Shops, clinics and schools clean their hard floors at night or between visitors, and can't find staff to walk behind a machine for hours. They need an autonomous floor scrubber: a robot that wets, brushes and dries the floor in one pass, finds its own way among shelves and people, and returns to a dock to charge and refill. Staff with no training empty it, wash it out and change its worn parts.

It works indoors on wet floors with mild detergent. It is a middle-priced product, built at 600 a year. The maker is a cleaning-machine builder with ordinary sheet-metal, welding, machining and assembly shops. Its suppliers cover plastics and rubber moulding, casting, forging, extrusion, finishing, electronics and standard drives.

The dock exists. The robot drives into it forwards and meets charging contacts 160 mm and a water spigot 590 mm above the floor, both on its centre line. Hand chargers are 24 V with an SBS75X plug.

| Need | Target or limit |
|---|---|
| Doorways, while working | 850 mm |
| Turning round on the spot | in a 1.2 m aisle |
| Length, for small lifts | 900 mm |
| Height, so that staff see over it | 1,200 mm |
| Mass without water | 170 kg |
| Clean water | 38 L |
| Used water | all of one filling, without a stop |
| Cleaning rate, open floor | 1,600 m²/h |
| Work per charge, quiet setting | 4.5 h |
| Brush load on the floor | 150 N, also with worn brushes |
| Drying in curves | down to 0.6 m radius |
| Ramps, full, not scrubbing | 8% |
| Sills, while scrubbing | 5 mm |
| Touching a person or wall ahead | stops forward drive; ISO 13849 Category 3 |
| Changing brushes and wiper blades | no tools |

# The design

**What the brief loads**

The mass budget is 150 kg dry, so 188 kg with water, or 1,844 N. On an 8% ramp that needs 148 N, plus about 37 N of rolling drag at 2%. Low parts must take the robot's own stall thrust, 625 N by decision 2; whether apron, castor and squeegee hold it is still to be worked out. Knocks at full speed can be harder and are to be tested.

**Fitting the path into 900 mm**

1. **Two 225 mm discs side by side.** Their centres are 227 mm apart, so they cover 452 mm, with a 2 mm gap in the middle that the splayed bristles must close; this is to be tested. At 1.2 m/s that is 0.452 × 1.2 × 3,600 = 1,950 m²/h. One 450 mm disc would scrub as much, but needs 225 mm more between castor and axle. The robot would grow from 810 to 1,035 mm.

2. **Two driven wheels near the middle and one castor ahead.** The robot turns about its axle. Its farthest point, the bumper, is 494 mm away, so it needs a circle of about 1.0 m. The motors are in the 160 mm wheels. Geared motors inboard would fill the 364 mm between the wheel plates, where deck links and squeegee arm must run.
   - Ramp: 185 N × 0.08 m / 2 = 7.4 N m per wheel, against 12 rated.
   - Stall: 2 × 25 N m / 0.08 m = 625 N.
   - The wheel plates are 8 mm steel. With the whole weight on two wheels, doubled for shock, each bends under 1,844 N × 0.039 m = 72 N m. Over a 100 mm width that is 67 MPa.

3. **Tanks stacked.** The clean tank stands ahead of the battery, and the recovery tank lies over both. Side by side, 38 kg of water would move some 245 mm across the robot as it works and shift its centre of mass by 50 mm. Stacked, it stays near the centre line, and the lid still ends at 930 mm, or about 1,020 once both tanks have grown as the table asks.

4. **Lithium iron phosphate, 24 V 70 Ah, 18 kg.** The quiet setting takes 375 W, so 4.5 h needs 1,690 Wh. Lead-acid at 35 Wh/kg and 80% use would weigh 60 kg and bring the robot to 192 kg.

**Keeping the brushes pressed**

5. **A floating deck.** Four parallel links of 150 mm keep it level. The deck's 14 kg and a 59 N spring give 196 N. With the deck at its lowest, 20 mm down, the spring still gives 49 N. The actuator's pin floats in a slot, so the deck follows wear and rises 8 mm over a sill. Lifting takes 137 N of weight and 74 N of spring, against 500 N.

6. **Opposed discs on 150 W gear motors.** At a friction of 0.3, each needs 0.3 × 98 N × 0.088 m = 2.6 N m, against 4 rated. Magnets hold the brushes, so they pull off by hand.

**Leaving no water behind**

7. **A squeegee 738 mm wide, swinging about a post near the axle.** In a 0.6 m curve the brushes' outer edge runs at 0.86 m and the swung blade's end at 0.96 m. Fully swung by 10 degrees, a blade end lies 384 mm from the centre line, so it still passes an 850 mm door. Both blades curve back to a suction stub in the middle.

8. **The floor sets the blades.** Two castors carry the bar, which rocks 2 degrees each way. Knobs on the stems set the blades' bend, and thumb screws pitch the bar. Open slots let a snagged bar pull free from under its knobs. Two clamping levers release the blade carrier, and the blades hang on pegs.

9. **A rope lifts the squeegee.** It pulls 103.5 mm behind the hinge. Even 9 kg acting 170 mm behind it needs only 145 N, against 300. A rope goes slack when down, so the floor stays in charge.

**A tank under vacuum**

10. **0.12 bar from a 300 W blower.** A solid column of water up to the inlet, 805 mm high, would need 0.08 bar, and 0.09 with the taller tanks. The same vacuum presses on the tank's cover with 0.092 m² × 12,000 Pa = 1.1 kN. Two wells and a hollow post therefore prop the roof. The wells also let the filler neck and detergent bottle rise to the lid. The rim's flatness under vacuum, estimated at about 2 mm either way, is still to be tested.

11. **Two guards for the blower.** A switch stops work at 774 mm, and above it a float shuts the air inlet.

**Stopping, and staying dry**

12. **Stop button and bumper act differently.** The button opens the motors' contactor and the drive's enable. The bumper leads everything at the front, and its relay removes only the forward enable, so that the robot can back off a person. The key for manual driving only selects the mode: a contact across the relay would let staff drive on into someone with the bumper dead.

13. **Control board, contactor and fuses behind the rear cover, under a drip shield.** Its gutter drains through the base, and leads from above dip below their sockets. Full power draws 51 A, through 16 mm² leads and a 70 A terminal fuse. The moving leads have loops at the lid hinge and the deck.

**Making 600 a year**

- Body, lid and tanks: rotomoulded polyethylene. It gives large hollow shapes from cheap moulds, and asks for round edges and even walls.
- Large covers: vacuum-formed ABS, 3 mm thick, and 5 mm at the rear corners. Pods, mast shells and the lid's grip cup: injection-moulded, with draft.
- Frame: laser-cut S235, welded and powder-coated. Pivot plates locate by tabs, and their threads are cut after welding, so that heat doesn't move them.
- Deck and squeegee bar: stainless 304, as they stay wet.
- Yoke, roll block and brush hubs: milled aluminium. Castor brackets: investment-cast.
- Bought: wheels, motors, actuators, blower, pump, battery, sensors, computer, hoses and bearings.

**Putting it together**

1. Weld and coat the frame. Fit pump, valve, tanks and blower.
2. Fit wheels and castor, then the finished deck and squeegee arm.
3. Fit tray, wheel drive, fans and apron, and lay the lower leads.
4. Fit mast, cameras and leads to the body on the bench. Lower it over the frame and plug it in.
5. Slide the battery in from the right and close its door.
6. Fit lid, console and covers, then squeegee, hoses and brushes.

For service, the battery comes out with the body in place, but side panel and rear cover must come off first.

**Check against the brief**

| Target | Verdict |
|---|---|
| Doorway 850 mm | met: 740 mm wide, and 384 mm to the worse side when swung |
| Turn in 1.2 m | met: about 1.0 m |
| Length, height | met: 810 and 1,075 mm, or about 1,165 mm high with both tanks grown |
| Mass 170 kg | met by the 150 kg budget; to be weighed |
| Clean water 38 L | met by hand, up to the overflow at 39 L; missed at the dock, where the switch stops at 37 L: the tank must grow 10 mm taller, and switch and overflow rise with it, for another 1.3 L |
| Used water of one filling | missed: work stops at an estimated 28 L, while the taller clean tank, filled by hand, and its detergent bring 41 L; the recovery tank must grow upward by 17 L, some 80 mm over its 0.21 m², and tipping be worked out for it |
| 1,600 m²/h | met: 1,950, and still 1,600 when the paths overlap by 80 mm |
| 4.5 h | 4.8 h by calculation: eight cells of 3.2 V give 25.6 V × 70 Ah / 375 W; as only 6% is to spare, power draw and capacity are to be tested. Aged to 80%, the usual end of life, the battery gives 3.8 h; to last until then it must grow to some 83 Ah |
| Brush load 150 N | met: 196 N, and 186 N at the lowest |
| Curves of 0.6 m | covered by geometry; drying to be tested |
| Ramp 8% | met on torque; wet grip and brakes to be tested |
| Sill 5 mm | deck clears 8 mm; with an estimated 700 N on it the castor needs 400 of the 625 N, and so a friction of at least 0.42 under the drive wheels; grip to be tested, and a larger castor fitted if they slip |
| Stop on touch, Category 3 | missed: the bumper feels only low contact at the front, at 64 to 90 mm, and cameras must see the rest; one fault in its single enable line or in the drive can defeat it. A safety-rated laser scanner must stop the robot short of people, and safety edges, live in manual driving too, must feel contact above the scanner's one level. A second, monitored channel must open the motors' contactor if the wheels still run forward; room for the scanner is still to be found, and the category then to be assessed |
| No tools | met for brushes and blades |
| Dock and hand charger | met: contacts at 160 mm and water coupling at 590 mm, both on the centre line, and an SBS75X socket |
| Emptying and washing out | by a drain hose, and a cover that lifts off by hand; reach into the taller tank to be tried with untrained staff |
| Middle price | not costed; to be worked out for 600 a year before release |

I accept these weak spots:
- At full power the battery lasts only 1.4 h.
- At the pump's full 1.5 L/min the water lasts 25 minutes.

I don't accept this one: several like plugs on the control board are told apart only by labels. The contactor coil's plug also fits a lamp socket, where the stop button would no longer open the contactor. The plugs of the stop and bumper circuits must be keyed to fit no other socket, and their sockets to take no other plug.

This change and those that the table asks for are still to be made, all of them before release.

design.py (build123d, millimetres) builds the pieces and their assembly, and ends with product, the parts list, where each made piece names the folder of its shop programs. Part 1 of 5:

FILE: design.py
import functools
import math
from itertools import accumulate

from build123d import *
from build123d.topology.three_d import BRepBuilderAPI_MakeSolid

# Autonomous floor scrubber. x is to its right, y forward, z up. Plans list the right half only.

SIDES = (-1, 1)
X, Y, Z = Vector(1, 0, 0), Vector(0, 1, 0), Vector(0, 0, 1)
CUT, KEEP = Mode.SUBTRACT, Mode.INTERSECT
CLEAR = {3: 3.4, 4: 4.5, 5: 5.5, 6: 6.6, 8: 9, 10: 11, 12: 13}  # clearance holes


def pattern(w, h=0, at=(0, 0)):
    """The corners of a rectangle, or the ends of a line."""
    return sorted({(at[0] + u * w / 2, at[1] + v * h / 2) for u in SIDES for v in SIDES})


# ---- Body: one rotomoulded shell of trunk, loop handle, hinge block and nose
FLOOR, BODY_TOP, BODY_WALL, BODY_EDGE = 215, 936, 6, 10
BODY_BLENDS = [(1.3, 7.1), (4, 10), (3, 9)]  # outside and inside, where handle, hinge block and nose meet the trunk
REAR = -268
SIDE_PLAN = [(140, REAR), (178, -261), (212, -241), (243, -205), (269, -145), (281, -70), (286, 30), (284, 130), (275, 212), (252, 287), (212, 360), (168, 420)]
FRONT_PLAN = [(0, 402), (80, 396), (160, 373), (232, 330), (285, 272), (320, 205)]
FRONT_LEAN, FRONT_CORNER, SHOULDER = 0.075, 40, 20
DOME = {940: [(0, 229), (88, 221), (150, 200), (174, 170), (189, 98), (196, -40), (192, -149), (181, -186), (149, -202), (79, -213), (0, -217)],
        910: [(0, 262), (94, 254), (168, 233), (198, 195), (214, 100), (219, -40), (212, -155), (195, -201), (158, -223), (82, -235), (0, -239)],
        885: [(0, 298), (102, 289), (187, 265), (222, 213), (238, 102), (242, -40), (231, -161), (207, -215), (166, -241), (85, -254), (0, -258)],
        866: [(0, 342), (112, 331), (207, 297), (252, 230), (273, 105), (275, -42), (253, -169), (222, -230), (175, -258), (88, -272), (0, -276)],
        840: [(0, 424), (131, 408), (247, 356), (316, 262), (350, 110), (350, -45), (305, -188), (256, -261), (194, -290), (94, -304), (0, -308)]}
HANDLE_OUT = [(0, -379), (80, -379), (146, -376), (197, -342), (235, -285), (257, -207), (267, -150), (270, -90), (262, -10)]
HANDLE_IN = [(0, -328), (80, -328), (128, -326), (162, -309), (193, -266), (214, -200), (222, -150), (224, -90), (215, 0)]
HANDLE_TOP = [(-25, 856), (-130, 873), (-244, 896), (-330, 926), (-402, 958)]
HANDLE_UNDER = [(-25, 668), (-95, 672), (-150, 698), (-212, 747), (-284, 807), (-335, 855), (-362, 877), (-402, 898)]
HANDLE_CREST = 14
BLOCK_W, BLOCK_REAR, BLOCK_LOW, BLOCK_TOP = 164, -351, 824, 900
NOSE_TOP, NOSE_FRONT = 927, 332
NOSE = {NOSE_TOP: [(52, NOSE_FRONT), (60, 318), (52, 190)], 840: [(118, NOSE_FRONT), (160, 310), (140, 190)]}
FOOT_EDGE = 15
BODY_BOLTS = [(203, -219), (264, 84), (150, 352)]
HATCH = [(107, 250, 15), (107, 650, 15)]  # behind the rear cover
SIDE_HATCH = [(-85, 236, 7), (215, 236, 15), (190, 690, 25), (-90, 690, 25), (-90, 510, 25), (-124, 480, 7), (-124, 252, 7), (-98, 252, 7)]  # to battery, drive, computer and plumbing
MOUTH = [(66, 252, 500), (180, 226, 70), (240, 150, 50), (247, -10, 1500), (236, -166, 50), (192, -217, 50), (108, -241, 80)]
LEDGE, LEDGE_COVE, MOUTH_DRAFT = 860, (3, 8.3), 2  # the lid lies in a moulded pocket, whose floor leads spilt water to the recovery tank
MOUTH_EDGE = (10, 4.2)  # the pocket's rim, outside and inside: round enough for the powder to fill it
THROAT = [(112, 226, 60), (221, 140, 60), (221, -80, 200), (207, -158, 40), (180, -178, 20)]
HINGE_NOTCH, NOTCH_LOW = (36, 26, 7, (0, -237)), LEDGE + 10  # for the console's leads; a rubber boot closes it
BUFFERS = pattern(356, 0, (0, 198))
BUTTON_X, BUTTON_Z = 54, 920

# ---- Covers
SKIN, SKIN_OVER = 3, 0.3  # formed sheet, and what it may come out thicker
PANEL = [(-144, FLOOR, 0), (-121, 817, 16), (50, 832, 1500), (219, 835, 12), (274, FLOOR, 0)]  # y, z, corner radius
PANEL_SCREWS = [(-102, 795), (-109, 550), (-110, 239), (204, 807), (221, 567), (239, 261)]
LAMP_AT, LAMP = (-46, 326), (62, 24)
CORNER_TURN, CORNER_THICK, CORNER_SUNK = 34, 5, 3.5
CORNER = [(-8, FLOOR, 0), (-8, 692, 8), (92, 692, 10), (80, FLOOR, 0)]  # across the corner, z, radius
CORNER_SCREWS, CORNER_SCOOP, SCOOP_TURN = [(-226, 638), (-231, 297)], (30, 19, 2.5), 44
SKIRT_PLAN = [(283, -200), (295, -140), (304, -60), (307, 50), (297, 150), (277, 240)]
SKIRT_BROW = [(250, -200), (270, -140), (282, -60), (287, 50), (283, 150), (270, 240)]
SKIRT_KNEE, SKIRT_TOP = 192, 213
SKIRT = [(226, 60, 0), (226, SKIRT_TOP, 0), (-182, SKIRT_TOP, 10), (-182, 173, 10), (-73, 52, 30)]
SKIRT_END = ((290, -166), (258, -183))
SKIRT_BRACKETS = (30, 190, -120)  # two long stays back the lower edge, and a short bracket the tail
SKIRT_BLOCK, BLOCK_Z = (36, 36, 8), (158, 88)  # ABS, solvent-welded inside the skirt, each with an insert
APRON_CORNER, APRON_R, APRON_TURNS, APRON_END, APRON_LOW, APRON_T = (122, 227), 150, (20, 62), 52, 62, 4
APRON_SCREWS, APRON_SCREW_BACK, CUP_DEEP, CUP_BORE, CUP_FLOOR = (117, 172), 27, 12, 20, 3
BACK_W, BACK_LOW, BACK_TOP = 238, 217, 820
BACK_FACE, BACK_LEAN, BACK_FACET = -304, 1.2, (78, 9)  # facets: where they start, degrees
BACK_SCREW = (53, 798)
BACK_PINS = pattern(170, 0, (0, -282))  # two screws through the base pin the cover's foot
WELL_AT, WELL, WELL_FLOOR = (63, 342), (70, 116), -250
REAR_POD_Z, LEAD_HOLE = 726, 22
POD_WALL, POD_LIP = 2.5, (3.5, 1.6)
POD_AT, EYE_SCREWS, POD_LEAD = (-180, 822), pattern(46, 0, (0, 35)), 28
CAMERA, CAMERA_SCREWS, CAMERA_T, PLUG_WAY = (65, 9, 9), pattern(56), 2, 18  # each depth camera is screwed to its bracket through the pod's window, and comes out by it
BRACKET_LIFT, BRACKET_CLIP, REAR_POD_SCREWS = 0.3, 20, pattern(90, 0, (0, -4))
POD = [(76, 30, 7), (-22, 54, 9), (-101, -6, 9), (-34, -60, 9)]  # forward, up, corner radius
POD_FACE = (19, -0.02, 0.28)  # stand-off, and how the face slopes forward and up
PLATE, PLATE_Z, PLATE_SCREW = (138, 32, 2), 848, 59

# ---- Mast: y, z, corner radius of its middle plane and of its flank
MAST = [(275, 920, 0), (289, 1032, 20), (389, 1080, 20), (409, 1040, 8), (393, 1010, 6), (322, 982, 16), (324, 920, 0)]
MAST_FLANK = [(286, 920, 0), (301, 1024, 14), (378, 1059, 10), (388, 1037, 8), (378, 1008, 6), (318, 985, 16), (320, 920, 0)]
MAST_HALF, MAST_FLARE = (18, 36), (0.06, 0.08)  # half widths at the foot, and their growth upward
MAST_FOOT, MAST_SCREW, MAST_BOSSES = (54, 273, 328), (44, 306), [(320, 1023), (370, 1044)]
SPINE_W, SPINE_T, SPINE_Y, SPINE_SCREW, MAST_LEAD, MAST_TAB = 56, 5, 311, (15, 286), (0, 286), 3  # an aluminium spine carries the lidar and draws its heat off
MAST_Z, MAST_PLATE = NOSE_TOP + SPINE_T, (98, 50, 10, (0, 294))  # four screws clamp the nose between the spine's foot and a steel plate
SPINE_BEND, SPINE_HOLE, SPINE_LEAD_Z = 7.5, 18, 976  # the lidar's lead passes with its plug
NOSE_COVER = (104, 17, SPINE_T + MAST_TAB)  # flush behind the mast's foot, and cemented to its right half
LIDAR_AT, LIDAR_TILT, LIDAR_D = (0, 358, 996), 21.5, 54
LIDAR_BASE, LIDAR_GAP, LIDAR_SCREWS, LIDAR_PEGS = 26, 2, pattern(30, 24), pattern(42)  # the body's fan draws air in by the gap round it; two pegs give its heading

# ---- Lid and console
LID_LOW, LID_TOP, LID_WALL, LID_GAP, LID_EDGE = LEDGE + 5, 930, 5, 3.5, 9
CONSOLE = [(62, 133, 300), (170, 103, 42), (184, -30, 900), (172, -176, 46), (66, -193, 500)]
CONSOLE_SUNK, CONSOLE_T = 3.5, 5
CONSOLE_Z = LID_TOP - CONSOLE_SUNK
CONSOLE_SCREWS = [(126, 81), (90, -168)]
CONSOLE_HOLE = [(60, 112, 20), (100, 52, 20), (168, 26, 14), (167, -126, 14), (128, -150, 12)]
CONSOLE_BORE, EDGE_BREAK, PANEL_HOLE = 12, 1.5, 22.3  # IEC 60947-5-1 panel hole
SCREEN_Y, SCREEN = -51, (252, 162)
BEACON_AT, STOP_AT, STOP_RING, SWITCHES = (0, 80), (152, 4), (50, 0.8), [(151, -69), (151, -112)]
CUP_Y, CUP, CUP_DEPTH, CUP_RIM = 192, (150, 52), 30, (8, 12)  # a bead runs round its flange
GRIP_Y, GRIP, GRIP_R, GRIP_SCREW, GRIP_HOLE = 204, (126, 24, 9), 8, 40, (8.4, 7.1)
GRIP_SUNK = 6
GRIP_BOLTS = pattern(2 * GRIP_SCREW, 0, (0, GRIP_Y - 2))  # they clamp grip and cup to the lid's floor
HINGE_Y, HINGE_Z, HINGE_W, HINGE_SCREW, LID_OPEN = -255, 906, 176, (52, -281, 888), 80
NUT_PLATE, NUT_PITCH, FLAP_X = (54, 26), 30, 43
LID_PLAN = [*MOUTH[:-1], (MOUTH[-1][0], MOUTH[-1][1] + 2, MOUTH[-1][2])]  # room at the rear for the hinge's screw heads
LID_REAR = LID_PLAN[-1][1] + LID_GAP
VAULT, VAULT_Z = [(100, 218, 40), (207, 150, 40), (207, -174, 70)], LID_LOW + 19  # the lid's floor rises over the tank's cover and caps
GASKET, GROOVE = (2, 6, 3), 2  # a sponge strip round the console's opening: from, to, high; and the depth of its groove
PAN_DRAINS, LID_WEEPS = [(30, -193), (125, -184)], [(60, -205), (140, -200)]  # the console's pan drains through the lid's low rim, past the leads, to the ledge
BOOT, BOOT_HOLES = (-265, 3), [(-6, 882, 8), (6, 882, 5.5)]  # its rear and wall; x, z and diameter of the sleeves in which the leads slide
HINGE_TIES = (10, 760, -160)  # the leads over the hinge are tied at x, at this height in the body and this y in the lid
WELD_MOUNT = 20  # the square tie mounts on body and tanks

# ---- Frame: welded of laser-cut plate
BASE_T, PLATE_T = 8, 5
BASE_LOW = FLOOR - BASE_T
BASE_PLAN = [(43, -329, 12), (43, -296, 6), (108, -296, 8), (108, -258, 6), (180, -254, 40), (238, -196, 60), (268, -110, 200), (278, 60, 900), (260, 250, 200), (200, 340, 150), (90, 390, 300)]
WALL_X, TOWER_REAR, BULKHEAD_Y, TOWER_FRONT = 190, -160, 28, 290
SHELF_Z, LOFT_Z, TANK_TOP = 306, 626, 844
FALL = 2  # degrees: the top shelf, and the recovery tank's floor on it, fall to the rear; LOFT_Z is their height over the blower
WALL_WINDOWS = [(222, 66, 15, (160, 257)), (90, 50, 15, (-65, 570))]  # for leads, tubes and the pumps; for the blower's cooling air and hose clip
WHEEL_Y, WHEEL_D, WHEEL_W, HANGER_T, AXLE = -72, 160, 60, 8, (16, 13, 30)
HANGER_X = WALL_X - HANGER_T
RELEASE = (125, 15, 15)  # each brake's hand lever: its length, its rise toward the rear, and the lift that frees the wheel
ANTI_TIP, ANTI_TIP_D = (-158, 33), 26  # two rollers catch it if it rears; 20 above the floor, they leave the tyres down over a 20 step and at the foot of a 13 degree ramp
TAB, TAB_PLAY = 24, 0.2  # plates that carry pivots stand in slots by their tabs; the pivots are reamed or tapped after welding
HANGER_TABS, DECK_TABS, ARM_TABS = (-112, -58), (-24, 24), (-190, -105)
LEAD_WAYS = [(-216, -150), (0, 342)]  # grommets in the base, for the wheels' and the apron's leads
CASTOR_Y, STOOL = 328, (170, 70, 6)
NOSE_CASTOR = dict(d=75, w=25, high=100, trail=24, head=52, stem=12, long=22, hub=29)
# ---- Tanks, battery and blower
TANK_WALL, TANK_EDGE, TANK_BLEND = 6, 14, 8
CLEAN_PLAN = [(245, 34, 25), (245, 140, 400), (228, 266, 50), (138, 332, 40), (84, 351, 100)]  # 37 L up to its filled switch, 39 to the overflow
DIRTY_PLAN = [(188, -200, 16), (225, -173, 40), (245, -70, 200), (245, 140, 400), (229, 262, 60), (150, 313, 80), (70, 336, 150)]
CLEAN_TOP, CUSHION = LOFT_Z - 2, (150, 12)  # the clean tank stands 6 to 16 under the recovery tank, with two sponge rings between
DIRTY_MOUTH = [(182, -146, 50), (182, 40, 25), (80, 40, 70), (80, 194, 40)]  # it runs forward between the wells, so that a hand reaches the whole floor
RIM_W, RIM_TOP = 20, TANK_TOP + 14  # a raised neck stiffens the mouth
COVER_T, SEAL = 8, (12, 10, 7)  # the cover's seal: wide, high, squeezed to
COVER_Z, COVER_PAD, COVER_PADS = RIM_TOP + SEAL[2], (50, 50, 16), [(150, -105), (150, 10), (0, 165)]  # the shut lid presses the cover down through five soft pads
WELLS, WELL_D, NECK_D, NECK_BORE, NECK_TOP = pattern(320, 0, (0, 120)), (90, 96), 80, 60, TANK_TOP + 22  # filler and detergent stand well above spilt water, in two wells that prop the roof against the vacuum
PROP_Y, PROP_D = 268, (40, 52)  # a hollow post props the roof ahead of the mouth
SPILLS, SPILL_HOLE = pattern(244, 0, (0, 186)), 14  # spilt water runs into the tank by two valves, which the vacuum draws shut
FEED_Y = 160  # the detergent's hose goes down the clean tank's side here
DIRTY_PARTING = TANK_TOP - 20
TOWER_D, TOWER_TOP = (72, 90), 820  # moulded round the standpipe, so that its grommet lies above the water
SUMP = (68, -248, -182, LOFT_Z - 16, LOFT_Z + 42)  # wide, rear, front, floor, top: the tank's lowest place, where the drain leaves
BEAD_R, BEAD_DEEP = 24, 13
FLOOR_BEADS = [((-178, -125), (-178, 35)), ((178, -85), (178, 35)), ((-85, -125), (-85, 30)), ((0, 48), (0, 195)), ((-68, 95), (-68, 275)), ((68, 20), (68, 275)), ((-140, 205), (-140, 255)), ((140, 205), (140, 255))]  # all run with the fall
PAD, PAD_TRAVEL = (22, 4.8, 14), 3  # spin-welded on the unbroken floor: across, thick, length of its M8 stud. The first of each tank locates it; the others slide so far each way in slots that point at the first
CLEAN_BOLTS, DIRTY_BOLTS = [(160, 240), (120, 59), (-120, 59), (-160, 240)], [(0, 3), (-130, -110), (-30, -110), (165, -136), (-130, 3), (130, 3)]
OUTLET_AT, SIGHT_AT, FILL_AT, VENT_AT, OVERFLOW_AT = (130, 290), (-60, 84), (0, 590), (-208, 600), (-142, 286)
PIPE, PIPE_LOW, OVERFLOW_Z, BOSS_D = (25, 2), 186, 610, (30, 38)  # outlet and overflow run down through the base; the pilot and flange of their bosses
COCK_Z, STRAINER_Z, HOSE_WAY = 203, 160, (62, 242)
FULL_Z, FLOAT_D, FLOAT_SEAT, FLOAT_OFF, FLOAT_DROP = 774, 50, 32, 80, 100  # the full switch trips under the inlet's hole, 778; the air stream draws the float shut at 794 to 804
BATTERY, BATTERY_X, BATTERY_LOW, STRAP = (320, 145, 198), 33, 256, (40, 5, 42)  # it slides out to the right, through its door and the side hatch
TERMINALS, BMS_AT = [(-32, 418), (2, 385)], (2, 424)  # on its rear face, behind the tray's window
DOORWAY, DOOR, DOOR_SCREWS = (155, 203, 2, (-41.5, 355.5)), (156, 236, 8, (-52, 356)), [(-70, 246), (-95, 466), (10, 246), (10, 466)]
EXHAUST_AT = (-158, -18)  # the blower's damp air leaves beside the battery, through the base
BATTERY_Y, BATTERY_TOP = BULKHEAD_Y - BATTERY[1] / 2, BATTERY_LOW + BATTERY[2]
BATTERY_BACK = Plane.XZ.offset(BATTERY[1] - BULKHEAD_Y)
BLOWER_AT, BLOWER_BOLTS, MOUNT_H, STANDPIPE = (70, -72), 58, 15, (40, 2, TOWER_TOP + 16)
INLET_Z, DRAIN_X, DRAIN_Y, DRAIN_Z = 805, 126, -218, SUMP[3] - 10
SLOPE = Pos(0, BLOWER_AT[1], LOFT_Z) * Rot(FALL, 0, 0) * Pos(0, -BLOWER_AT[1], -LOFT_Z)  # tips what the top shelf carries
SLOPE_UP = SLOPE.z_axis.direction
PUMP_AT, VALVE_AT, DOSER_AT = (-70, 268), (50, 222), (132, 232)
# ---- Electrics
TRAY_T, TRAY_Z, TRAY_SCREWS = 3, (226, 606), pattern(0, 320, (-146, 420))
TRAY_Y = TOWER_REAR - 5 - TRAY_T
# A roof over the tray's parts: it falls to a gutter at its rear edge, which falls to its left end, over a hole in the base
SHIELD_X, SHIELD_Z, SHIELD_T, SHIELD_FALL, SHIELD_SCREWS, SHIELD_DRAIN = (-168, 88), 613, 2, 0.7, pattern(180, 0, (-40, 600)), (-170, -232)
BOARD, BOARD_T, BOARD_AT, BOARD_LIFT, STANDOFF_D = (230, 130), 1.6, (-40, 530), 9, 4.2
BOARD_HOLES = [*((u, v) for u in (-62, 0, 109) for v in (-59, 59)), (-13, -11), (52, -11)]  # the last two bear the push on the fuses
BOARD_RESTS = [(-109, -59), (-109, 59), (-84, -10)]  # it only lies on these, so that every screw is behind the hatch
CONTACTOR_AT, FUSE_AT, RELAY_AT, CLINCH_D = (-145, 415), (-82, 312), (90, 430), 6.4
BOX_AT, COMPUTER_AT, BOX_SCREWS = (-60, 375), (-50, 375), (126, 70)
FAN, FAN_PITCH, BASE_FAN, WALL_FAN = (80, 25, 76), 71.5, (-118, -200), (-50, 545)  # one draws the blower's bay empty over the computer, the other blows out under the base
# ---- Scrub deck
BRUSH_X, BRUSH_Y, BRUSH_D = 113.5, 135, 225
DECK_Z, DECK_T, DECK_R, CHEEK_T = 62, 3, 119, 8
MOTOR_BOLTS, HUB_Z, HUB_H, SHAFT_D, KEY, MAGNET = 41, 32, 22, 16, (5, 10.3), (10, 4, 25)
LINK, LINK_T, LINK_Y, LINK_Z, LINK_DROP = 150, 6, -22, (124, 164), 25
LINK_REACH = math.sqrt(LINK**2 - LINK_DROP**2)
BUSH = (10, 12, 18, 1, 9)  # bore, outside, flange, its thickness, length
PIVOT_PLAY = 0.5  # at each end of a bush, on its shoulder screw
LINK_X = HANGER_X - PIVOT_PLAY - BUSH[3] - LINK_T
CHEEK_X = LINK_X - PIVOT_PLAY - BUSH[3] - CHEEK_T
RAM, STROKE = 205, 50  # both actuators: pin to pin when run out, and stroke
EYE_Z, LUG_X, DECK_SINK, DECK_RISE = 105, 10.5, 20, 8  # with the rod run out, the deck follows 14 of bristle wear and a 6 dip, and rises over an 8 step
RAM_TOP, DECK_LIFT = EYE_Z + RAM - DECK_SINK, STROKE - DECK_SINK
SPRING, SPRING_SEATS = (40, 2.5, 14), (EYE_Z + 8, RAM_TOP - 44)  # outside, wire, coils; its 59 N and the deck's 14 kg put 20 kg on the brushes
NOZZLE, TEE_AT = (BRUSH_X, 200), (0, 200)
# ---- Squeegee: two arcs, each given by its rearmost y and its radius
BAR_REAR, BAR_FRONT, BAR_HALF, BAR_LOW, BAR_TOP, BAR_T, STRIP_T = (-292, 600), (-232, 965), 335, 9, 55, 3, 2
BAR_UNDER = BAR_TOP - BAR_T
BLADE_T, BLADE_HALF, CARRIER_HALF, CARRIER_LOW, PEG_Z, PEG_X = 3, (369, 349), 322, 22, 37, (-290, -170, -60, 60, 170, 290)
NIP, NIP_HIGH, BLADE_PLAY, BLADE_HOLE = 0.5, 6, 1, 4.5  # the carrier goes up between the blades with play, and the levers draw its wider foot in to squeeze them
EAR_X, EAR_TOP = (110, 163), 76
STUB_Y, STUB, KNOB_AT, LEVER_AT = -262, (40, 1.5, 35), (86, -257), (133, -250)
ROLLER_AT, ROLLER = (304, -196), (72, 60, 36)  # diameter, underside, height; the rollers stand beyond the ends of the bar, and meet a wall first
TRAIL_AT, TRAIL_ROOT, BRACKET_Z = (242, -300), (229, -226), (81, 90)  # the stems screw 8 further in: 3 bend a new rear blade 48 degrees, and 5 are left for wear
# Two thumb screws in the arm tip the bar forward about the arm's rear edge, 1.4 degrees a turn, until the blades' ends press like their middle:
# 0.8 degrees on new blades, 2 with the stems right in. The knobs clamp it so, on spherical washers
PITCH_AT, PITCH_SCREW, SEAT_WASHER = (52, -239), 16, (36, 6)
TRAIL_CASTOR = dict(d=52, w=20, high=68, trail=17, head=34, stem=10, long=32, hub=23)
POST_Y, POST_D, YOKE_Z, YOKE_W, TAIL_W, STOP_Y, SWING = -45, (32, 20), (68, 108), 56, 16, -12, 10  # the skirts and wheels limit the swing
ARM_Y, ARM_Z, ARM_T, ROPE_Y, ROPE_PULL, RAISE = -92.5, 88, 6, -196, 25, 14
ROLL, ROLL_PIN, ROLL_BORE, ROLL_STOP = 2, (16, 25), 18, (15, 12)  # the bar rocks so far each way on a shoulder screw, until a dowel meets the side of its hole
GUIDE_Y, GUIDE_LOW = -176, 96
LEVEL_AT = (175, -240)
ROPE_SLACK = STROKE - ROPE_PULL  # with the rod run out, the bar swings and sinks freely
# ---- Hoses
HOSE_X, HOSE_Y, SUCTION_D, DRAIN_D = 151, -298, 54, 38
SIGHT_Y, SIGHT_OFF, SIGHT_D, SIGHT_TOP, SIGHT_CLIP, SIGHT_FOOT = -184, 21, 20, 696, 298, (-176, -200)
VENT_EAR = (-18, -10, 0.7)  # the screw in the top elbow's flange, and how far the wall falls away under it


# ---------------------------------------------------------------- sketches and features
def whole(half):
    """Both halves of a plan."""
    return [*half, *[(-p[0], *p[1:]) for p in half[::-1] if p[0]]]


def outline(corners, grow=0):
    """A face through corners (u, v) or (u, v, radius), with every side moved out by grow."""
    points = [Vector(*c[:2]) for c in corners]
    hand = math.copysign(1, sum(a.cross(b).Z for a, b in zip(points, points[1:] + points[:1])))
    runs = []
    for k, corner in enumerate(corners):
        come, go = (points[k] - points[k - 1]).normalized(), (points[(k + 1) % len(points)] - points[k]).normalized()
        turn = math.atan2(come.cross(go).Z, come.dot(go))
        tip = points[k] + (come + go).cross(Z) * (hand * grow / (1 + come.dot(go)))
        r = max(corner[2] + grow * math.copysign(1, turn * hand), 0.5) if corner[2:] and corner[2] else 0
        leg = r * math.tan(abs(turn) / 2)
        runs.append([tip - come * leg, tip + (go - come).normalized() * (r / math.cos(turn / 2) - r), tip + go * leg] if r else [tip])
    runs = runs if hand > 0 else [run[::-1] for run in runs[::-1]]
    edges = []
    for run, after in zip(runs, runs[1:] + runs[:1]):
        edges += [Edge.make_three_point_arc(*run)] if run[1:] else []
        edges += [Edge.make_line(run[-1], after[0])] if (run[-1] - after[0]).length > 1e-6 else []
    return Face(Wire(edges))


def oblong(w, h, r=0, at=(0, 0)):
    return [(at[0] + u * w / 2, at[1] + v * h / 2, r) for u, v in ((1, -1), (1, 1), (-1, 1), (-1, -1))]


def tabs(places, edge, tip):
    """The corners of locating tabs along a level edge, from left to right."""
    return [(u + s * TAB / 2, z) for u in places for s, z in ((-1, edge), (-1, tip), (1, tip), (1, edge))]


def prism(face, low, high, plane=Plane.XY):
    return Solid.extrude(plane.offset(low) * face, plane.z_dir * (high - low))


def tapered(*faces):
    return Solid.make_loft([face.outer_wire() for face in faces], ruled=True)


def block(w, h, low, high, r=0, at=(0, 0), mode=Mode.ADD, plane=Plane.XY):
    add(prism(outline(oblong(w, h, r, at)), low, high, plane), mode=mode)


def rounds(d, low, high, places=((0, 0),), mode=Mode.ADD, plane=Plane.XY):
    add([Solid.make_cylinder(d / 2, high - low, Plane(plane * Pos(u, v, low))) for u, v in places], mode=mode)


def holes(d, low, high, places=((0, 0),), plane=Plane.XY):
    rounds(d, low, high, places, CUT, plane)


def tab_slots(x, t, places, through):
    """For the tabs of a left and a right plate, which stand from x outward."""
    for at in whole([(x + t / 2, y) for y in places]):
        block(t + TAB_PLAY, TAB + TAB_PLAY, 0, through, 0, at, CUT)


def hexagon(flats, low, high, mode=Mode.ADD):
    add(prism(outline(ring_of(6, flats / math.sqrt(3))), low, high), mode=mode)


def spun(profile):
    """A solid of revolution about z from corners (radius, z)."""
    return Solid.revolve(Plane.XZ * outline(profile), 360, Axis.Z)


def polar(r, degrees, centre=(0, 0)):
    return (centre[0] + r * math.cos(math.radians(degrees)), centre[1] + r * math.sin(math.radians(degrees)))


def ring_of(count, r, start=0, centre=(0, 0)):
    return [polar(r, start + 360 * k / count, centre) for k in range(count)]


def seat(at, way, across=None):
    """A place whose z points along way."""
    return Plane(origin=at, z_dir=way, x_dir=across).location


def handed(part, side):
    """The right-hand piece as it is, or its mirror image for the left."""
    return part if side > 0 else mirror(part, Plane.YZ)


def hollowed(solid, room):
    """A solid with a shut room in it."""
    inside = room.shell()
    inside.wrapped.Reverse()
    return Solid(BRepBuilderAPI_MakeSolid(solid.shell().wrapped, inside.wrapped).Solid())


def piped(path, d):
    return Solid.sweep(Face(Wire.make_circle(d / 2, Plane(path @ 0, z_dir=path % 0))), path)


def bent(points, r):
    with BuildLine() as path:
        FilletPolyline(*points, radius=r)
    return path.wire()


# ---------------------------------------------------------------- the skin
def beside(curve, by, normal=Z, count=24, skip=()):
    """The curve that runs to the right of another."""
    if not by:
        return curve
    return Edge.make_spline([curve @ (k / count) + (curve % (k / count)).cross(normal) * by for k in range(count + 1) if k not in skip])


def bow(half, z):
    return Edge.make_spline([Vector(x, y, z) for x, y in [*[(-x, y) for x, y in half[:0:-1]], *half]])


def closed(curve, *corners):
    points = [curve @ 1, *corners, curve @ 0]
    return Face(Wire([curve, *(Edge.make_line(a, b) for a, b in zip(points, points[1:]))]))


def between(one, other):
    return Face(Wire([one, other, Edge.make_line(one @ 0, other @ 0), Edge.make_line(one @ 1, other @ 1)]))


@functools.cache
def side_line(inset=0):
    return beside(Edge.make_spline([Vector(*p) for p in SIDE_PLAN], tangents=[X, (-0.63, 0.78, 0)]), -inset, skip=(21, 22))


def side_wall(inset, low, high):
    return prism(between(side_line(inset), side_line(inset).mirror(Plane.YZ)), low, high)


def on_curve(curve, way, value, z, side=1, hand=1, span=(0, 1)):
    """A place on an upright wall where it reaches value along way; z points out of the wall and y up."""
    low, high = span
    for _ in range(30):
        middle = (low + high) / 2
        low, high = (middle, high) if (curve @ middle).dot(way) < value else (low, middle)
    p, n = curve @ low, (curve % low).cross(Z) * hand
    out = Vector(side * n.X, n.Y)
    return seat((side * p.X, p.Y, z), out, Z.cross(out))


def on_side(y, z, side=1):
    return on_curve(side_line(), Y, y, z, side)


@functools.cache
def dome(wall):
    """The surface that runs from the shoulders up over the lid, or the one a wall beneath it."""
    row = whole(DOME[885])
    steps = [0, *accumulate(math.dist(a, b) for a, b in zip(row, row[1:] + row[:1]))]
    face = Shell.make_loft([Wire([Edge.make_spline([Vector(x, y, z) for x, y in whole(half)], periodic=True, parameters=steps)]) for z, half in DOME.items()]).face()
    if not wall:
        return face
    down = -math.copysign(wall, face.normal_at(0.5, 0.5).Z)
    rings = [[face.position_at(i / 80, j / 8) + face.normal_at(i / 80, j / 8) * down for i in range(80)] for j in range(9)]
    return Shell.make_loft([Wire([Edge.make_spline(ring, periodic=True, parameters=list(range(81)))]) for ring in rings]).face()


def under_dome(solid, wall):
    return min(Compound(solid.split(dome(wall), keep=Keep.ALL)).solids(), key=lambda part: min(v.Z for v in part.vertices()))


def trunk(wall):
    front = closed(beside(bow(FRONT_PLAN, 200), wall), (320, -300, 200), (-320, -300, 200))
    solid = (side_wall(wall, FLOOR + wall, BODY_TOP - wall) & Solid.extrude(front, (Z - Y * FRONT_LEAN) * 750)).solid()
    solid = solid.fillet(FRONT_CORNER - wall, [e for e in solid.edges() if abs((e @ 0 - e @ 1).Z) > 500 and e.center().Y > 0])
    solid = under_dome(solid, wall)
    solid = solid.fillet(SHOULDER - wall, [e for e in solid.edges() if 840 < e.center().Z < 885])
    return solid.fillet(FOOT_EDGE - wall, solid.edges().group_by(Axis.Z)[0])


def handle_wall(inset):
    return prism(closed(beside(bow(HANDLE_OUT, 0), -inset, count=48)), 600, 1000)


def handle(wall):
    top, under = (beside(Edge.make_spline([Vector(-350, *p) for p in row]), by, X) for row, by in ((HANDLE_TOP, -wall), (HANDLE_UNDER, wall)))
    loop = prism(closed(beside(bow(HANDLE_IN, 0), wall, count=40)), 600, 1000)
    solid = ((Solid.extrude(between(top, under), X * 700) & handle_wall(wall)) - loop).solid()
    rims = sorted((e for e in solid.edges() if e.length > 400), key=lambda e: e.center().Z)
    solid = solid.fillet(BODY_EDGE - wall, rims[:-1])
    return solid.fillet(HANDLE_CREST - wall, [min(solid.edges(), key=lambda e: (e.center() - rims[-1].center()).length)])


def hinge_block(wall):
    solid = prism(outline(whole([(BLOCK_W / 2, BLOCK_REAR), (BLOCK_W / 2, -215)]), -wall), BLOCK_LOW + wall, BLOCK_TOP - wall)
    return solid.fillet(BODY_EDGE - wall, solid.edges())


def nose(wall):
    (top, upper), (low, lower) = NOSE.items()
    solid = prism(outline(whole([(200, upper[-1][1]), (200, NOSE_FRONT)]), -wall), low + wall, top - wall)
    for side in SIDES:
        for k in (0, 1):
            a, b, c = (Vector(side * x, y, z) for (x, y), z in ((lower[k], low), (lower[k + 1], low), (upper[k], top)))
            solid = solid.split(Plane(a, z_dir=(c - a).cross(b - a) * side).offset(-wall), keep=Keep.BOTTOM)
    return solid.fillet(BODY_EDGE - wall, [e for e in solid.edges() if e.center().Z > low + 10 and e.center().Y > upper[-1][1] + 10])


def recess(face, plane, depth, wall):
    """The seat of a flush cover: sunk in the side wall, with a cove round it."""
    tool = max((prism(face, 200, 400, plane) - side_wall(depth + wall, 100, 900)).solids(), key=lambda part: part.volume)
    floor = max((f for f in tool.faces() if f.geom_type not in (GeomType.PLANE, GeomType.CYLINDER)), key=lambda f: f.area)
    return tool.fillet(depth + 1 + wall, [e for e in floor.edges() if e.center().Z > FLOOR])


def run_on(corners):
    """A cover's outline, drawn on down past the body's foot."""
    longer = lambda end, other: (end[0] + (end[0] - other[0]) * 0.08, end[1] + (end[1] - other[1]) * 0.08, 0)
    return [longer(corners[0], corners[1]), *corners[1:-1], longer(corners[-1], corners[-2])]


CORNER_PLANE, SCOOP_PLANE = (Plane.XZ.rotated((0, 0, turn)) for turn in (CORNER_TURN, SCOOP_TURN))


def lid_pocket(wall):
    top = BODY_TOP + 4
    plug = Solid.extrude_taper(outline(whole(MOUTH), 1.8 + wall), Z * (top - LEDGE + wall), MOUTH_DRAFT)
    return seat((0, 0, top), -Z, -X) * plug.fillet(LEDGE_COVE[wall > 0], plug.edges().group_by(Axis.Z)[-1])


@functools.cache
def body_form(wall):
    """The body as moulded (wall = 0), or the room in it."""
    solid = trunk(wall)
    for limb, blends in zip((handle(wall), hinge_block(wall), nose(wall)), BODY_BLENDS):
        joined = (solid + limb).solid()
        solid = joined.fillet(blends[wall > 0], new_edges(solid, limb, combined=joined))
    seats = [recess(outline(run_on(PANEL), SKIN + 1.2 + wall), Plane.YZ, SKIN, wall), recess(outline(run_on(CORNER), CORNER_SUNK + 1.2 + wall), CORNER_PLANE, CORNER_SUNK, wall)]
    pocket = lid_pocket(wall)
    solid = solid.cut(*seats, *(s.mirror(Plane.YZ) for s in seats), pocket).solid()
    rim = solid.edges().filter_by(lambda e: min((e @ 0).Z, (e @ 1).Z) > LEDGE + 4 and pocket.shell().distance_to(e @ 0.5) < 0.01)
    return solid.fillet(MOUTH_EDGE[wall > 0], rim.sort_by_distance((0, REAR, BLOCK_TOP)))


@functools.cache
def lid_form(wall):
    solid = under_dome(prism(outline(whole(LID_PLAN), -LID_GAP - wall), LID_LOW + wall, LID_TOP - wall), wall)
    slope = [f for f in solid.faces() if f.geom_type == GeomType.BSPLINE]
    sides = [e for f in solid.faces() if f not in slope for e in f.edges()]
    solid = solid.fillet(LID_EDGE - wall, [e for f in slope for e in f.edges() if e in sides] + solid.edges().group_by(Axis.Z)[0])
    pan = prism(outline(whole(CONSOLE), CONSOLE_SUNK + 1 + wall), CONSOLE_Z - wall, LID_TOP + 20)
    vault = prism(outline(whole(VAULT), wall), LID_LOW - 20, VAULT_Z + wall)
    vault = vault.fillet(3 + wall, vault.edges().group_by(Axis.Z)[-1])
    vaulted = (solid - vault).solid()
    solid = vaulted.fillet(LID_EDGE - wall, new_edges(solid, vault, combined=vaulted))
    return (solid - pan.fillet(CONSOLE_SUNK + 0.8 + wall, pan.edges().group_by(Axis.Z)[0])).solid()


# ---------------------------------------------------------------- places on the skin
BACK = Plane((0, BACK_FACE, BACK_LOW), x_dir=X, z_dir=(-Y).rotate(Axis.X, -BACK_LEAN))
HATCH_PLANE = Plane.XZ.offset(-REAR)
LIDAR = Pos(LIDAR_AT) * Rot(LIDAR_TILT, 0, 0)
NOSE_EYE, NOSE_SCREWS = seat((0, NOSE_FRONT, 898), Y, X), pattern(80)
DRAIN_CLIP = seat((HOSE_X - 18, REAR, 716), -Y, X)
VENT_SEAT = on_side(SIGHT_Y, SIGHT_TOP, -1)
VENT_SCREW = VENT_SEAT * Pos(*VENT_EAR[:2], -VENT_EAR[2])
POD_SLANT = math.degrees(math.atan2(POD[0][1] - POD[3][1], POD[0][0] - POD[3][0]))
POD_EYE = Pos((POD[0][0] + POD[3][0]) / 2, (POD[0][1] + POD[3][1]) / 2) * Rot(0, 0, POD_SLANT)
POD_SCREWS = [tuple((POD_EYE * Pos(*p)).position)[:2] for p in EYE_SCREWS]


def panel_seats(side):
    return [on_side(y, z, side) for y, z in PANEL_SCREWS]


def corner_seats(side):
    """Where the corner cover's screws enter the body, square to its skin."""
    out = SCOOP_PLANE.z_dir
    return [seat((on_side(y, z, side) * Pos(0, 0, -CORNER_SUNK)).position, (side * out.X, out.Y, 0), Z.cross(Vector(side * out.X, out.Y))) for y, z in CORNER_SCREWS]


def pod_seat(side):
    return on_curve(bow(HANDLE_OUT, 0), Y, *POD_AT, side, span=(0.5, 1))


def eye_seat(side):
    """On the wall at the middle of a pod's lower edge: y into the pod, z out."""
    return pod_seat(side) * Pos(side * POD_EYE.position.X, POD_EYE.position.Y) * Rot(0, 0, side * POD_SLANT)


def button_seat(side):
    return on_curve(bow(HANDLE_OUT, 0), X, BUTTON_X, BUTTON_Z, side, span=(0.5, 0.8))


def skirt_line(plan, inset, z):
    return beside(Edge.make_spline([Vector(x, y, z) for x, y in plan], parameters=[y for _, y in plan]), -inset)


def skirt_seats(side):
    return [on_curve(skirt_line(SKIRT_PLAN, SKIN + 0.25, 0), Y, y, BASE_LOW, side) * Pos(0, 0, -SKIRT_BLOCK[2]) for y in SKIRT_BRACKETS]


def apron_seat(side, z):
    """On the inside of the apron's straight end."""
    out = Vector(side * math.cos(math.radians(APRON_TURNS[0])), math.sin(math.radians(APRON_TURNS[0])))
    return seat(Vector(side * APRON_CORNER[0], APRON_CORNER[1], z) + out * (APRON_R - APRON_T), out, Z.cross(out)) * Pos(-side * APRON_SCREW_BACK, 0)


def back_seats():
    return [BACK.location * Pos(s * BACK_SCREW[0], BACK_SCREW[1] - BACK_LOW) for s in SIDES]


def plate_seats():
    return [seat((s * PLATE_SCREW, BLOCK_REAR, PLATE_Z), -Y) for s in SIDES]


def nose_seats():
    return [NOSE_EYE * Pos(*p) for p in NOSE_SCREWS]


def hinge_seats(back=0):
    """The leaf's two screws; one pitch further back, two more keep the nut plates in place."""
    return [seat((s * HINGE_SCREW[0], HINGE_SCREW[1] - back, BLOCK_TOP), Z, Y) for s in SIDES]


def leaf_seats(pitch=NUT_PITCH):
    return [seat((x, LID_REAR, z), -Y, X) for s in SIDES for x, z in pattern(pitch, 0, (s * FLAP_X, HINGE_SCREW[2]))]


def console_seats():
    return [Pos(x, y, CONSOLE_Z) for x, y in whole(CONSOLE_SCREWS)]


BACK_GAP = round(REAR - back_seats()[0].position.Y - SKIN - 0.1, 1)


def body_inserts():
    return [*(p * Pos(0, 0, -SKIN) for s in SIDES for p in panel_seats(s)), *(p * Pos(0, 0, -0.8) for s in SIDES for p in corner_seats(s)),
            *(p * Pos(0, 0, -SKIN - BACK_GAP - 0.2) for p in back_seats()), *nose_seats(), *plate_seats(), VENT_SCREW, DRAIN_CLIP, on_side(SIGHT_Y, SIGHT_CLIP, -1)]


def body_holes():
    """Place, diameter and depth of every hole that is drilled in the body."""
    return [*((p, 6, 9) for p in body_inserts()), *((seat((x, y, FLOOR), -Z), 10, 13) for x, y in whole(BODY_BOLTS)),
            *((button_seat(s), 16.2, 14) for s in SIDES), *((p, CLEAR[5], 10) for p in hinge_seats() + hinge_seats(NUT_PITCH)),
            *((pod_seat(s) * Pos(s * u, v), 4.5, 9) for s in SIDES for u, v in POD_SCREWS), *((eye_seat(s) * Pos(0, POD_LEAD), 18, 14) for s in SIDES),
            (Pos(*MAST_LEAD, NOSE_TOP), SPINE_HOLE, 14), *((Pos(*p, NOSE_TOP), CLEAR[5], 9) for p in whole([MAST_SCREW, SPINE_SCREW])), (NOSE_EYE, 20, 14), *((Pos(*p, LEDGE), 6, 10) for p in BUFFERS),
            (seat((-HOSE_X, REAR, INLET_Z), -Y), 48, 34), (VENT_SEAT, 12, 12), (fill_seat(), 21, 14),
            *((seat((s * HINGE_TIES[0], REAR, HINGE_TIES[1]), -Y), 5, 10) for s in SIDES)]


def fill_seat():
    return seat((0, FRONT_PLAN[0][1] - FRONT_LEAN * (FILL_AT[1] - 200), FILL_AT[1]), Y, X)  # level, as the robot drives on to the dock


def lid_holes():
    return [*((p, 6, 8) for p in console_seats()), *((p, CLEAR[5], 9) for p in leaf_seats()), (seat((0, LID_REAR, HINGE_SCREW[2]), -Y), 20, 12),
            *((seat((s * HINGE_TIES[0], HINGE_TIES[2], VAULT_Z), -Z), 5, 9) for s in SIDES), *((seat((x, y, VAULT_Z), -Z), CLEAR[4], 9) for x, y in GRIP_BOLTS),
            *((Pos(*p, CONSOLE_Z), 4, 9) for p in whole(PAN_DRAINS)), *((seat((*p, LID_LOW), -Z), 6, 9) for p in whole(LID_WEEPS))]


def bores(rows):
    add([place * Solid.make_cylinder(d / 2, depth + 4 - 0.3 * d, Plane.XY.offset(0.3 * d - depth)) for place, d, depth in rows], mode=CUT, clean=False)


def foot_opening():
    """The opening by which the body goes down over the frame."""
    return outline(whole([(170, -252, 20), (189, -210, 20), (231, -179, 40), (252, -70, 300), (252, 96, 10), (260, 108, 10), (256, 180, 100), (235, 272, 50), (142, 340, 30), (90, 362, 150)]))


# ---------------------------------------------------------------- body, lid and tanks
def make_body():
    with BuildPart() as body:
        add(hollowed(body_form(0), body_form(BODY_WALL)), clean=False)
        add(prism(outline(whole(THROAT)), LEDGE - BODY_WALL - 2, LEDGE + 1), mode=CUT, clean=False)
        add(prism(outline(oblong(*HINGE_NOTCH)), NOTCH_LOW, BODY_TOP), mode=CUT, clean=False)
        add(prism(foot_opening(), FLOOR - 1, FLOOR + BODY_WALL + 2), mode=CUT, clean=False)
        add(prism(outline(whole(HATCH)), -BODY_WALL - 2, 1, HATCH_PLANE), mode=CUT, clean=False)
        add([prism(outline(SIDE_HATCH), s * 240, s * 300, Plane.YZ) for s in SIDES], mode=CUT, clean=False)
        bores(body_holes())
    return body.part

def lid_openings():
    return outline(whole(CONSOLE_HOLE)), outline(oblong(*CUP, 12, (0, CUP_Y)), 0.2)


def make_lid():
    with BuildPart() as lid:
        add(hollowed(lid_form(0), lid_form(LID_WALL)), clean=False)
        for opening in lid_openings():
            add(prism(opening, CONSOLE_Z - LID_WALL - 2, LID_TOP + 1), mode=CUT, clean=False)
        bores(lid_holes())
    return lid.part


def tank_form(plan, floor, high, wall, edge=TANK_EDGE):
    solid = prism(outline(plan, -wall), 0, high - wall).split(floor.offset(wall), keep=Keep.TOP)
    return solid.fillet(edge - wall, solid.edges().filter_by(Axis.Z, reverse=True))


def bead(a, b, outward, wall):
    """A round-ended groove between two points of a tank's skin."""
    r, long = BEAD_R + wall, math.dist(a, b)
    way = Vector(*b) - Vector(*a)
    return seat(Vector(*a) + outward * (BEAD_R - BEAD_DEEP), way, outward) * spun([(0, -r), (r, -r, r), (r, long + r, r), (0, long + r)])


FEED_WAY = (Vector(CLEAN_PLAN[0][0], FEED_Y) - Vector(*WELLS[1])).normalized()


@functools.cache
def clean_form(wall):
    r, roof, top = NECK_D / 2 - wall, CLEAN_TOP - wall, NECK_TOP - wall
    neck = spun([(0, roof - 1), (r + 20, roof - 1), (r + 20, roof), (r, roof, 4 + wall), (r, top, TANK_BLEND - wall), (0, top)])
    spout = Vector(*WELLS[1], CLEAN_TOP)
    groove = bead(spout, spout + FEED_WAY * 130, Z, wall)  # for the detergent's hose
    return (tank_form(whole(CLEAN_PLAN), Plane.XY.offset(SHELF_Z), CLEAN_TOP, wall) + Pos(*WELLS[0]) * neck - groove).solid()


@functools.cache
def dirty_form(wall):
    low, high, blend = LOFT_Z + wall, TANK_TOP - wall, TANK_BLEND - wall
    floor, (wide, rear, front, bottom, top) = Plane(SLOPE * Pos(0, 0, LOFT_Z)), SUMP
    solid = tank_form(whole(DIRTY_PLAN), floor, TANK_TOP, wall, TANK_BLEND)
    neck = prism(outline(whole(DIRTY_MOUTH), RIM_W - wall), DIRTY_PARTING, RIM_TOP - wall)
    neck = neck.fillet(blend, neck.edges().group_by(Axis.Z)[-1])
    necked = (solid + neck).solid()
    solid = necked.fillet(2 + wall, new_edges(solid, neck, combined=necked))
    well = lambda waist, foot: spun([(0, bottom), (foot / 2 + wall, bottom), (waist / 2 + wall, DIRTY_PARTING), (waist / 2 + wall, high, blend), (waist / 2 + 10, high), (waist / 2 + 10, high + 0.1), (0, high + 0.1)])
    wells = [*(Pos(*p) * well(*WELL_D) for p in WELLS), Pos(0, PROP_Y) * well(*PROP_D)]
    pierced = solid.cut(*wells).solid()
    solid = pierced.fillet(blend, [e for e in new_edges(solid, *wells, combined=pierced) if e.center().Z < top])
    sump = prism(outline(oblong(wide, front - rear, 16, (DRAIN_X, (front + rear) / 2)), -wall), bottom + wall, top - wall)
    crown, root = TOWER_TOP - TANK_WALL + wall, TOWER_D[1] / 2
    tower = spun([(0, low - 1), (root + 12, low - 1), (root + 12, low), (root + wall, low, blend), (TOWER_D[0] / 2 + wall, crown, TANK_WALL + wall), (0, crown)])
    beads = [SLOPE * bead((*a, LOFT_Z), (*b, LOFT_Z), -Z, wall) for a, b in FLOOR_BEADS]
    sump = sump.fillet(blend, sump.edges().filter_by(Axis.Z, reverse=True))
    joined = (solid + sump).solid()
    return joined.fillet(2 + wall, new_edges(solid, sump, combined=joined)).cut(SLOPE * Pos(*BLOWER_AT) * tower, *beads).solid()


LEVEL_SEATS = [*(seat((CLEAN_PLAN[0][0], 86, z), X, Y) for z in (SHELF_Z + 31, LOFT_Z - 31)), seat((-40, DIRTY_PLAN[0][1], FULL_Z), -Y, X)]  # clean empty, clean full, dirty full
TANK_VENT = seat((VENT_AT[0], CLEAN_PLAN[0][1], VENT_AT[1]), -Y, -X)
TANK_INLET = seat((-HOSE_X, DIRTY_PLAN[0][1], INLET_Z), -Y, X)
TANK_FILL = seat((0, CLEAN_PLAN[-1][1], FILL_AT[1]), Y, X)


def clean_holes():
    under = lambda p, d, depth: (seat((*p, SHELF_Z), -Z), d, depth)
    return [*(under(p, BOSS_D[0], 18) for p in (OUTLET_AT, OVERFLOW_AT)), under(SIGHT_AT, 16, 13), (TANK_VENT, 10, 12), *((p, 25, 16) for p in (TANK_FILL, *LEVEL_SEATS[:2]))]


def dirty_holes():
    return [(SLOPE * Pos(*BLOWER_AT, TOWER_TOP), 48, 23), (TANK_INLET, 54, 26), (seat((DRAIN_X, DRAIN_Y, SUMP[3]), -Z), 32, 19), (LEVEL_SEATS[2], 25, 16), *((Pos(*p, TANK_TOP), SPILL_HOLE, 13) for p in SPILLS)]


def make_clean_tank():
    with BuildPart() as tank:
        add(clean_form(0))
        add(clean_form(TANK_WALL), mode=CUT)
        holes(NECK_BORE, NECK_TOP - TANK_WALL - 1, NECK_TOP, WELLS[:1])
        bores(clean_holes())
    return tank.part


def make_recovery_tank():
    with BuildPart() as tank:
        add(dirty_form(0))
        add(dirty_form(TANK_WALL), mode=CUT)
        add(prism(outline(whole(DIRTY_MOUTH)), RIM_TOP - TANK_WALL - 1, RIM_TOP + 1), mode=CUT)
        bores(dirty_holes())
    return tank.part


def make_tank_seal():  # on the throat's edge; its thin hollow bulb, 16 high, shuts a gap of 5 to 15 over the recovery tank and bears no vacuum
    throat, bulb = whole(THROAT), 12.5  # drawn part flattened
    with BuildPart() as seal:
        add(prism(outline(throat, 12), -BODY_WALL - bulb, 2))
        add(prism(outline(throat, 13), -BODY_WALL, 0) - prism(outline(throat), -BODY_WALL, 0), mode=CUT)
        add(prism(outline(throat, -2), -BODY_WALL - bulb, 2), mode=CUT)
        for w, h in ((20, 600), (600, 20)):  # four notches in its upper leg let the ledge drain
            block(w, h, 0, 2, mode=CUT)
    return seal.part


def make_tank_cover():  # lies on the recovery tank's neck, and is lifted off by its overhanging edge
    with BuildPart() as cover:
        add(prism(outline(whole(DIRTY_MOUTH), RIM_W), 0, COVER_T))
    return cover.part


def make_cover_pad():
    with BuildPart() as pad:
        block(*COVER_PAD[:2], 0, COVER_PAD[2], 5)
    return pad.part


def make_cover_seal():  # its lip centres the cover in the mouth; the hollow bulb is drawn solid
    mouth, (wide, high, _) = whole(DIRTY_MOUTH), SEAL
    with BuildPart() as seal:
        add(prism(outline(mouth, wide), -high, 0))
        add(prism(outline(mouth, -0.5), -high - 4, -high))
        add(prism(outline(mouth, -4), -high - 4, 0), mode=CUT)
    return seal.part


def nose_cover_edge():
    return outline(oblong(*NOSE_COVER[:2], 3))


def make_nose_cover():
    with BuildPart() as cover:
        add(prism(nose_cover_edge(), 0, NOSE_COVER[2]))
        chamfer(cover.edges().group_by(Axis.Z)[-1], EDGE_BREAK)
    return cover.part


def gasket_ring(low, high):
    inner, outer = (prism(outline(whole(CONSOLE_HOLE), grow), low, high) for grow in GASKET[:2])
    return outer - inner


def make_console_seal():
    with BuildPart() as seal:
        add(gasket_ring(GROOVE - GASKET[2], GROOVE))
    return seal.part


def make_hinge_boot():  # a cup in the hinge notch, open toward the lid and bored through its rear for the leads; two lips straddle the sill, and what gets in runs back over it
    (rear, wall), half, roof = BOOT, HINGE_NOTCH[0] / 2 + 0.3, BLOCK_TOP - BODY_WALL + 0.3
    front, sill = MOUTH[-1][1] + 0.5, NOTCH_LOW - 0.3
    back, face = front - BODY_WALL, front + 2
    lips = [(back - 2, sill), (back - 1, sill - 2), (back, sill - 2), (back, sill), (front, sill), (front, sill - 2), (face, sill - 2)]
    with BuildPart() as boot:
        add(prism(outline([(face, roof), (rear, roof), (rear, sill), *lips]), -half, half, Plane.YZ))
        add(prism(outline([(face, sill + 2), (face, roof), (rear + wall, roof), (rear + wall, sill + 4, 2)]), wall - half, half - wall, Plane.YZ), mode=CUT)
        for x, z, d in BOOT_HOLES:
            holes(d, -rear - wall, -rear, [(x, z)], Plane.XZ)
    return boot.part


def make_console():
    with BuildPart() as console:
        add(prism(outline(whole(CONSOLE)), 0, CONSOLE_T))
        block(*SCREEN, 0, CONSOLE_T, 10, (0, SCREEN_Y), CUT)
        chamfer(console.edges().group_by(Axis.Z)[-1], EDGE_BREAK)
        holes(PANEL_HOLE, 0, CONSOLE_T, [BEACON_AT, STOP_AT, *SWITCHES])
        holes(CLEAR[5], 0, CONSOLE_T, whole(CONSOLE_SCREWS))
        holes(CONSOLE_BORE, CONSOLE_T / 2, CONSOLE_T, whole(CONSOLE_SCREWS))
        add(gasket_ring(0, GROOVE), mode=CUT)
    return console.part


def cup_form(wall):
    solid = tapered(Pos(0, 0, wall - CUP_DEPTH) * outline(oblong(*CUP, 12), -2 - wall), Pos(0, 0, 2 + wall) * outline(oblong(*CUP, 12), -wall))
    return solid.fillet(6 - wall, solid.edges().group_by(Axis.Z)[0])


GRIP_POSTS = [(x, y - CUP_Y) for x, y in GRIP_BOLTS]


def make_grip_cup():
    edge = oblong(*CUP, 12)
    with BuildPart() as cup:
        add(cup_form(0))
        add(tapered(outline(edge, CUP_RIM[1]), Pos(0, 0, 2.8) * outline(edge, CUP_RIM[1] - 1)))
        add(tapered(Pos(0, 0, 2) * outline(edge, CUP_RIM[0] - 1), Pos(0, 0, 2.8) * outline(edge, CUP_RIM[0])), mode=CUT)
        add(cup_form(POD_WALL), mode=CUT)
        for u, v in GRIP_POSTS:
            add(Solid.make_cone(5.2, 4.6, CUP_DEPTH - GRIP_SUNK - 1, Plane((u, v, 1 - CUP_DEPTH))))
            add(Solid.make_cone(2.8, 2.3, CUP_DEPTH - GRIP_SUNK, Plane((u, v, -CUP_DEPTH))), mode=CUT)
    return cup.part


def make_lid_grip():
    with BuildPart() as grip:
        block(GRIP[0], GRIP[1], 0, GRIP[2], GRIP_R)
        chamfer(grip.edges().group_by(Axis.Z)[-1], EDGE_BREAK)
        holes(3.3, 0, GRIP_HOLE[0], pattern(2 * GRIP_SCREW))
        holes(4, 0, GRIP_HOLE[1], pattern(2 * GRIP_SCREW))
    return grip.part


def make_nut_plate():  # spreads the hinge's load behind the wall
    with BuildPart() as plate:
        block(*NUT_PLATE, 0, BASE_T, 4)
        holes(5, 0, BASE_T, pattern(NUT_PITCH))
    return plate.part


# ---------------------------------------------------------------- covers
def skin_patch(face, plane, outer, inner):
    patch = (prism(face, 200, 400, plane) & side_wall(outer, 100, 900)) - side_wall(inner, 90, 910)
    return max(patch.solids(), key=lambda part: part.volume)


def lamp_slot(grow=0):
    return outline(oblong(*LAMP, LAMP[1] / 2, LAMP_AT), grow)


def side_panel(side):
    with BuildPart() as panel:
        add(skin_patch(outline(PANEL), Plane.YZ, 0, SKIN))
        add(prism(lamp_slot(), 200, 400, Plane.YZ), mode=CUT)
        bores([(p, CLEAR[5], 6) for p in panel_seats(1)])
    return handed(panel.part, side)


def make_left_panel():
    return side_panel(-1)


def make_right_panel():
    return side_panel(1)


def corner_scoop():
    long, high, _ = CORNER_SCOOP
    return outline(oblong(long, high, high / 2, ((high - long) / 2, 0)))


def corner_cover(side):
    with BuildPart() as cover:
        add(skin_patch(outline(CORNER), CORNER_PLANE, CORNER_SUNK - CORNER_THICK, CORNER_SUNK))
        for place in corner_seats(1):
            add(prism(corner_scoop(), CORNER_THICK - CORNER_SCOOP[2], 12, Plane(place)), mode=CUT)
            holes(CLEAR[5], -2, 8, plane=Plane(place))
    return handed(cover.part, side)


def make_left_corner_cover():
    return corner_cover(-1)


def make_right_corner_cover():
    return corner_cover(1)


@functools.cache
def skirt_form(wall):
    """An upright flank, a brow that leans in to the side panel, and a rear end that turns in behind the wheel."""
    row = lambda plan, inset, z: closed(skirt_line(plan, inset + 0.001, z), (220, 240, z), (220, -200, z))
    brow = [(b + (b - a) * 0.3, y) for (a, y), (b, _) in zip(SKIRT_PLAN, SKIRT_BROW)]
    drop = wall * 0.36
    solid = tapered(row(SKIRT_PLAN, wall, 40), row(SKIRT_PLAN, wall, SKIRT_KNEE - drop), row(brow, wall, SKIRT_KNEE + 1.3 * (SKIRT_TOP - SKIRT_KNEE) - drop))
    a, b = (Vector(*p) for p in SKIRT_END)
    end = Plane(a, z_dir=Z.cross(b - a)).offset(-wall)
    solid = solid.fillet(14 - wall, [e for e in solid.edges() if e.length > 400 and e.center().X > 280 and abs(e.center().Z - SKIRT_KNEE) < 3]).split(end, keep=Keep.BOTTOM)
    return solid.fillet(9 - wall, [e for e in solid.edges() if abs(end.to_local_coords(e.center()).Z) < 0.01 and e.center().X > 262 and abs((e @ 0 - e @ 1).Z) > 2])


def side_skirt(side):
    with BuildPart() as cover:
        add(skirt_form(0))
        add(prism(outline(SKIRT), 250, 400, Plane.YZ), mode=KEEP)
        add(skirt_form(SKIN), mode=CUT)
    return handed(cover.part, side)


def make_left_skirt():
    return side_skirt(-1)


def make_right_skirt():
    return side_skirt(1)


BACK_RUN = Plane(BACK.origin, x_dir=X, z_dir=-BACK.y_dir)


def back_crown(wall, wide=60):
    """The rear cover seen from above: a flat middle and two facets."""
    start, slope = BACK_FACET
    return outline(whole([(start, 0, 60), (start + wide, -wide * math.tan(math.radians(slope)), 0), (start + wide, -90, 0)]), -wall)


@functools.cache
def back_form(wall):
    edge = oblong(BACK_W, BACK_TOP - BACK_LOW, 20, (0, (BACK_TOP + BACK_LOW) / 2))
    solid = tapered(HATCH_PLANE.offset(-10) * outline(edge, 1 - wall), HATCH_PLANE.offset(50) * outline(edge, -5 - wall))
    solid = (solid & prism(back_crown(wall), -700, 50, BACK_RUN)).solid()
    return solid.fillet(8 - wall, [e for e in solid.edges() if max((e @ 0).Y, (e @ 1).Y) < REAR and not (e.length > 500 and abs(e.center().X) < BACK_FACET[0] + 10)])


def back_holes():
    return [*((p, CLEAR[5], 6) for p in back_seats()), *((BACK.location * Pos(u, v + REAR_POD_Z - BACK_LOW), 4.5, 6) for u, v in REAR_POD_SCREWS), *((seat((*p, BACK_LOW), -Z), 7, 10) for p in BACK_PINS)]


def make_rear_cover():
    with BuildPart() as cover:
        add(back_form(0))
        add(back_form(SKIN), mode=CUT)
        split(bisect_by=HATCH_PLANE.offset(0.3))
        block(*WELL, 0, 60, 8, WELL_AT, CUT, HATCH_PLANE)
        holes(LEAD_HOLE, 0, 60, [(0, REAR_POD_Z)], HATCH_PLANE)  # camera lead
        bores(back_holes())
    return cover.part


WELL_PLANE = Plane((WELL_AT[0], WELL_FLOOR, WELL_AT[1]), x_dir=X, z_dir=-Y)
ISOLATOR_V, SOCKET_V, SOCKET, WELL_SCREWS = 12, -34, (37, 17), [(-22, 44), (22, 44)]
SOCKET_EARS = 30
SOCKET_SCREWS = pattern(0, SOCKET_EARS, (6, SOCKET_V))  # pillars behind them take the plug's push and pull


def well_form(wall):
    edge = oblong(*WELL, 8)
    return tapered(WELL_PLANE.offset(wall - POD_WALL) * outline(edge, POD_WALL - 1.5 - wall), WELL_PLANE.offset(60 + wall) * outline(edge, POD_WALL + 0.5 - wall))


def make_switch_well():
    with BuildPart() as well:
        add(well_form(0))
        add(well_form(POD_WALL), mode=CUT)
        add(prism(outline(oblong(90, 140)), 25, 70, WELL_PLANE) - back_form(SKIN), mode=CUT)
        holes(PANEL_HOLE, -5, 1, [(6, ISOLATOR_V)], WELL_PLANE)
        block(*SOCKET, -5, 1, 1, (6, SOCKET_V), CUT, WELL_PLANE)
        holes(CLEAR[5], -5, 1, WELL_SCREWS + SOCKET_SCREWS, WELL_PLANE)
    return well.part
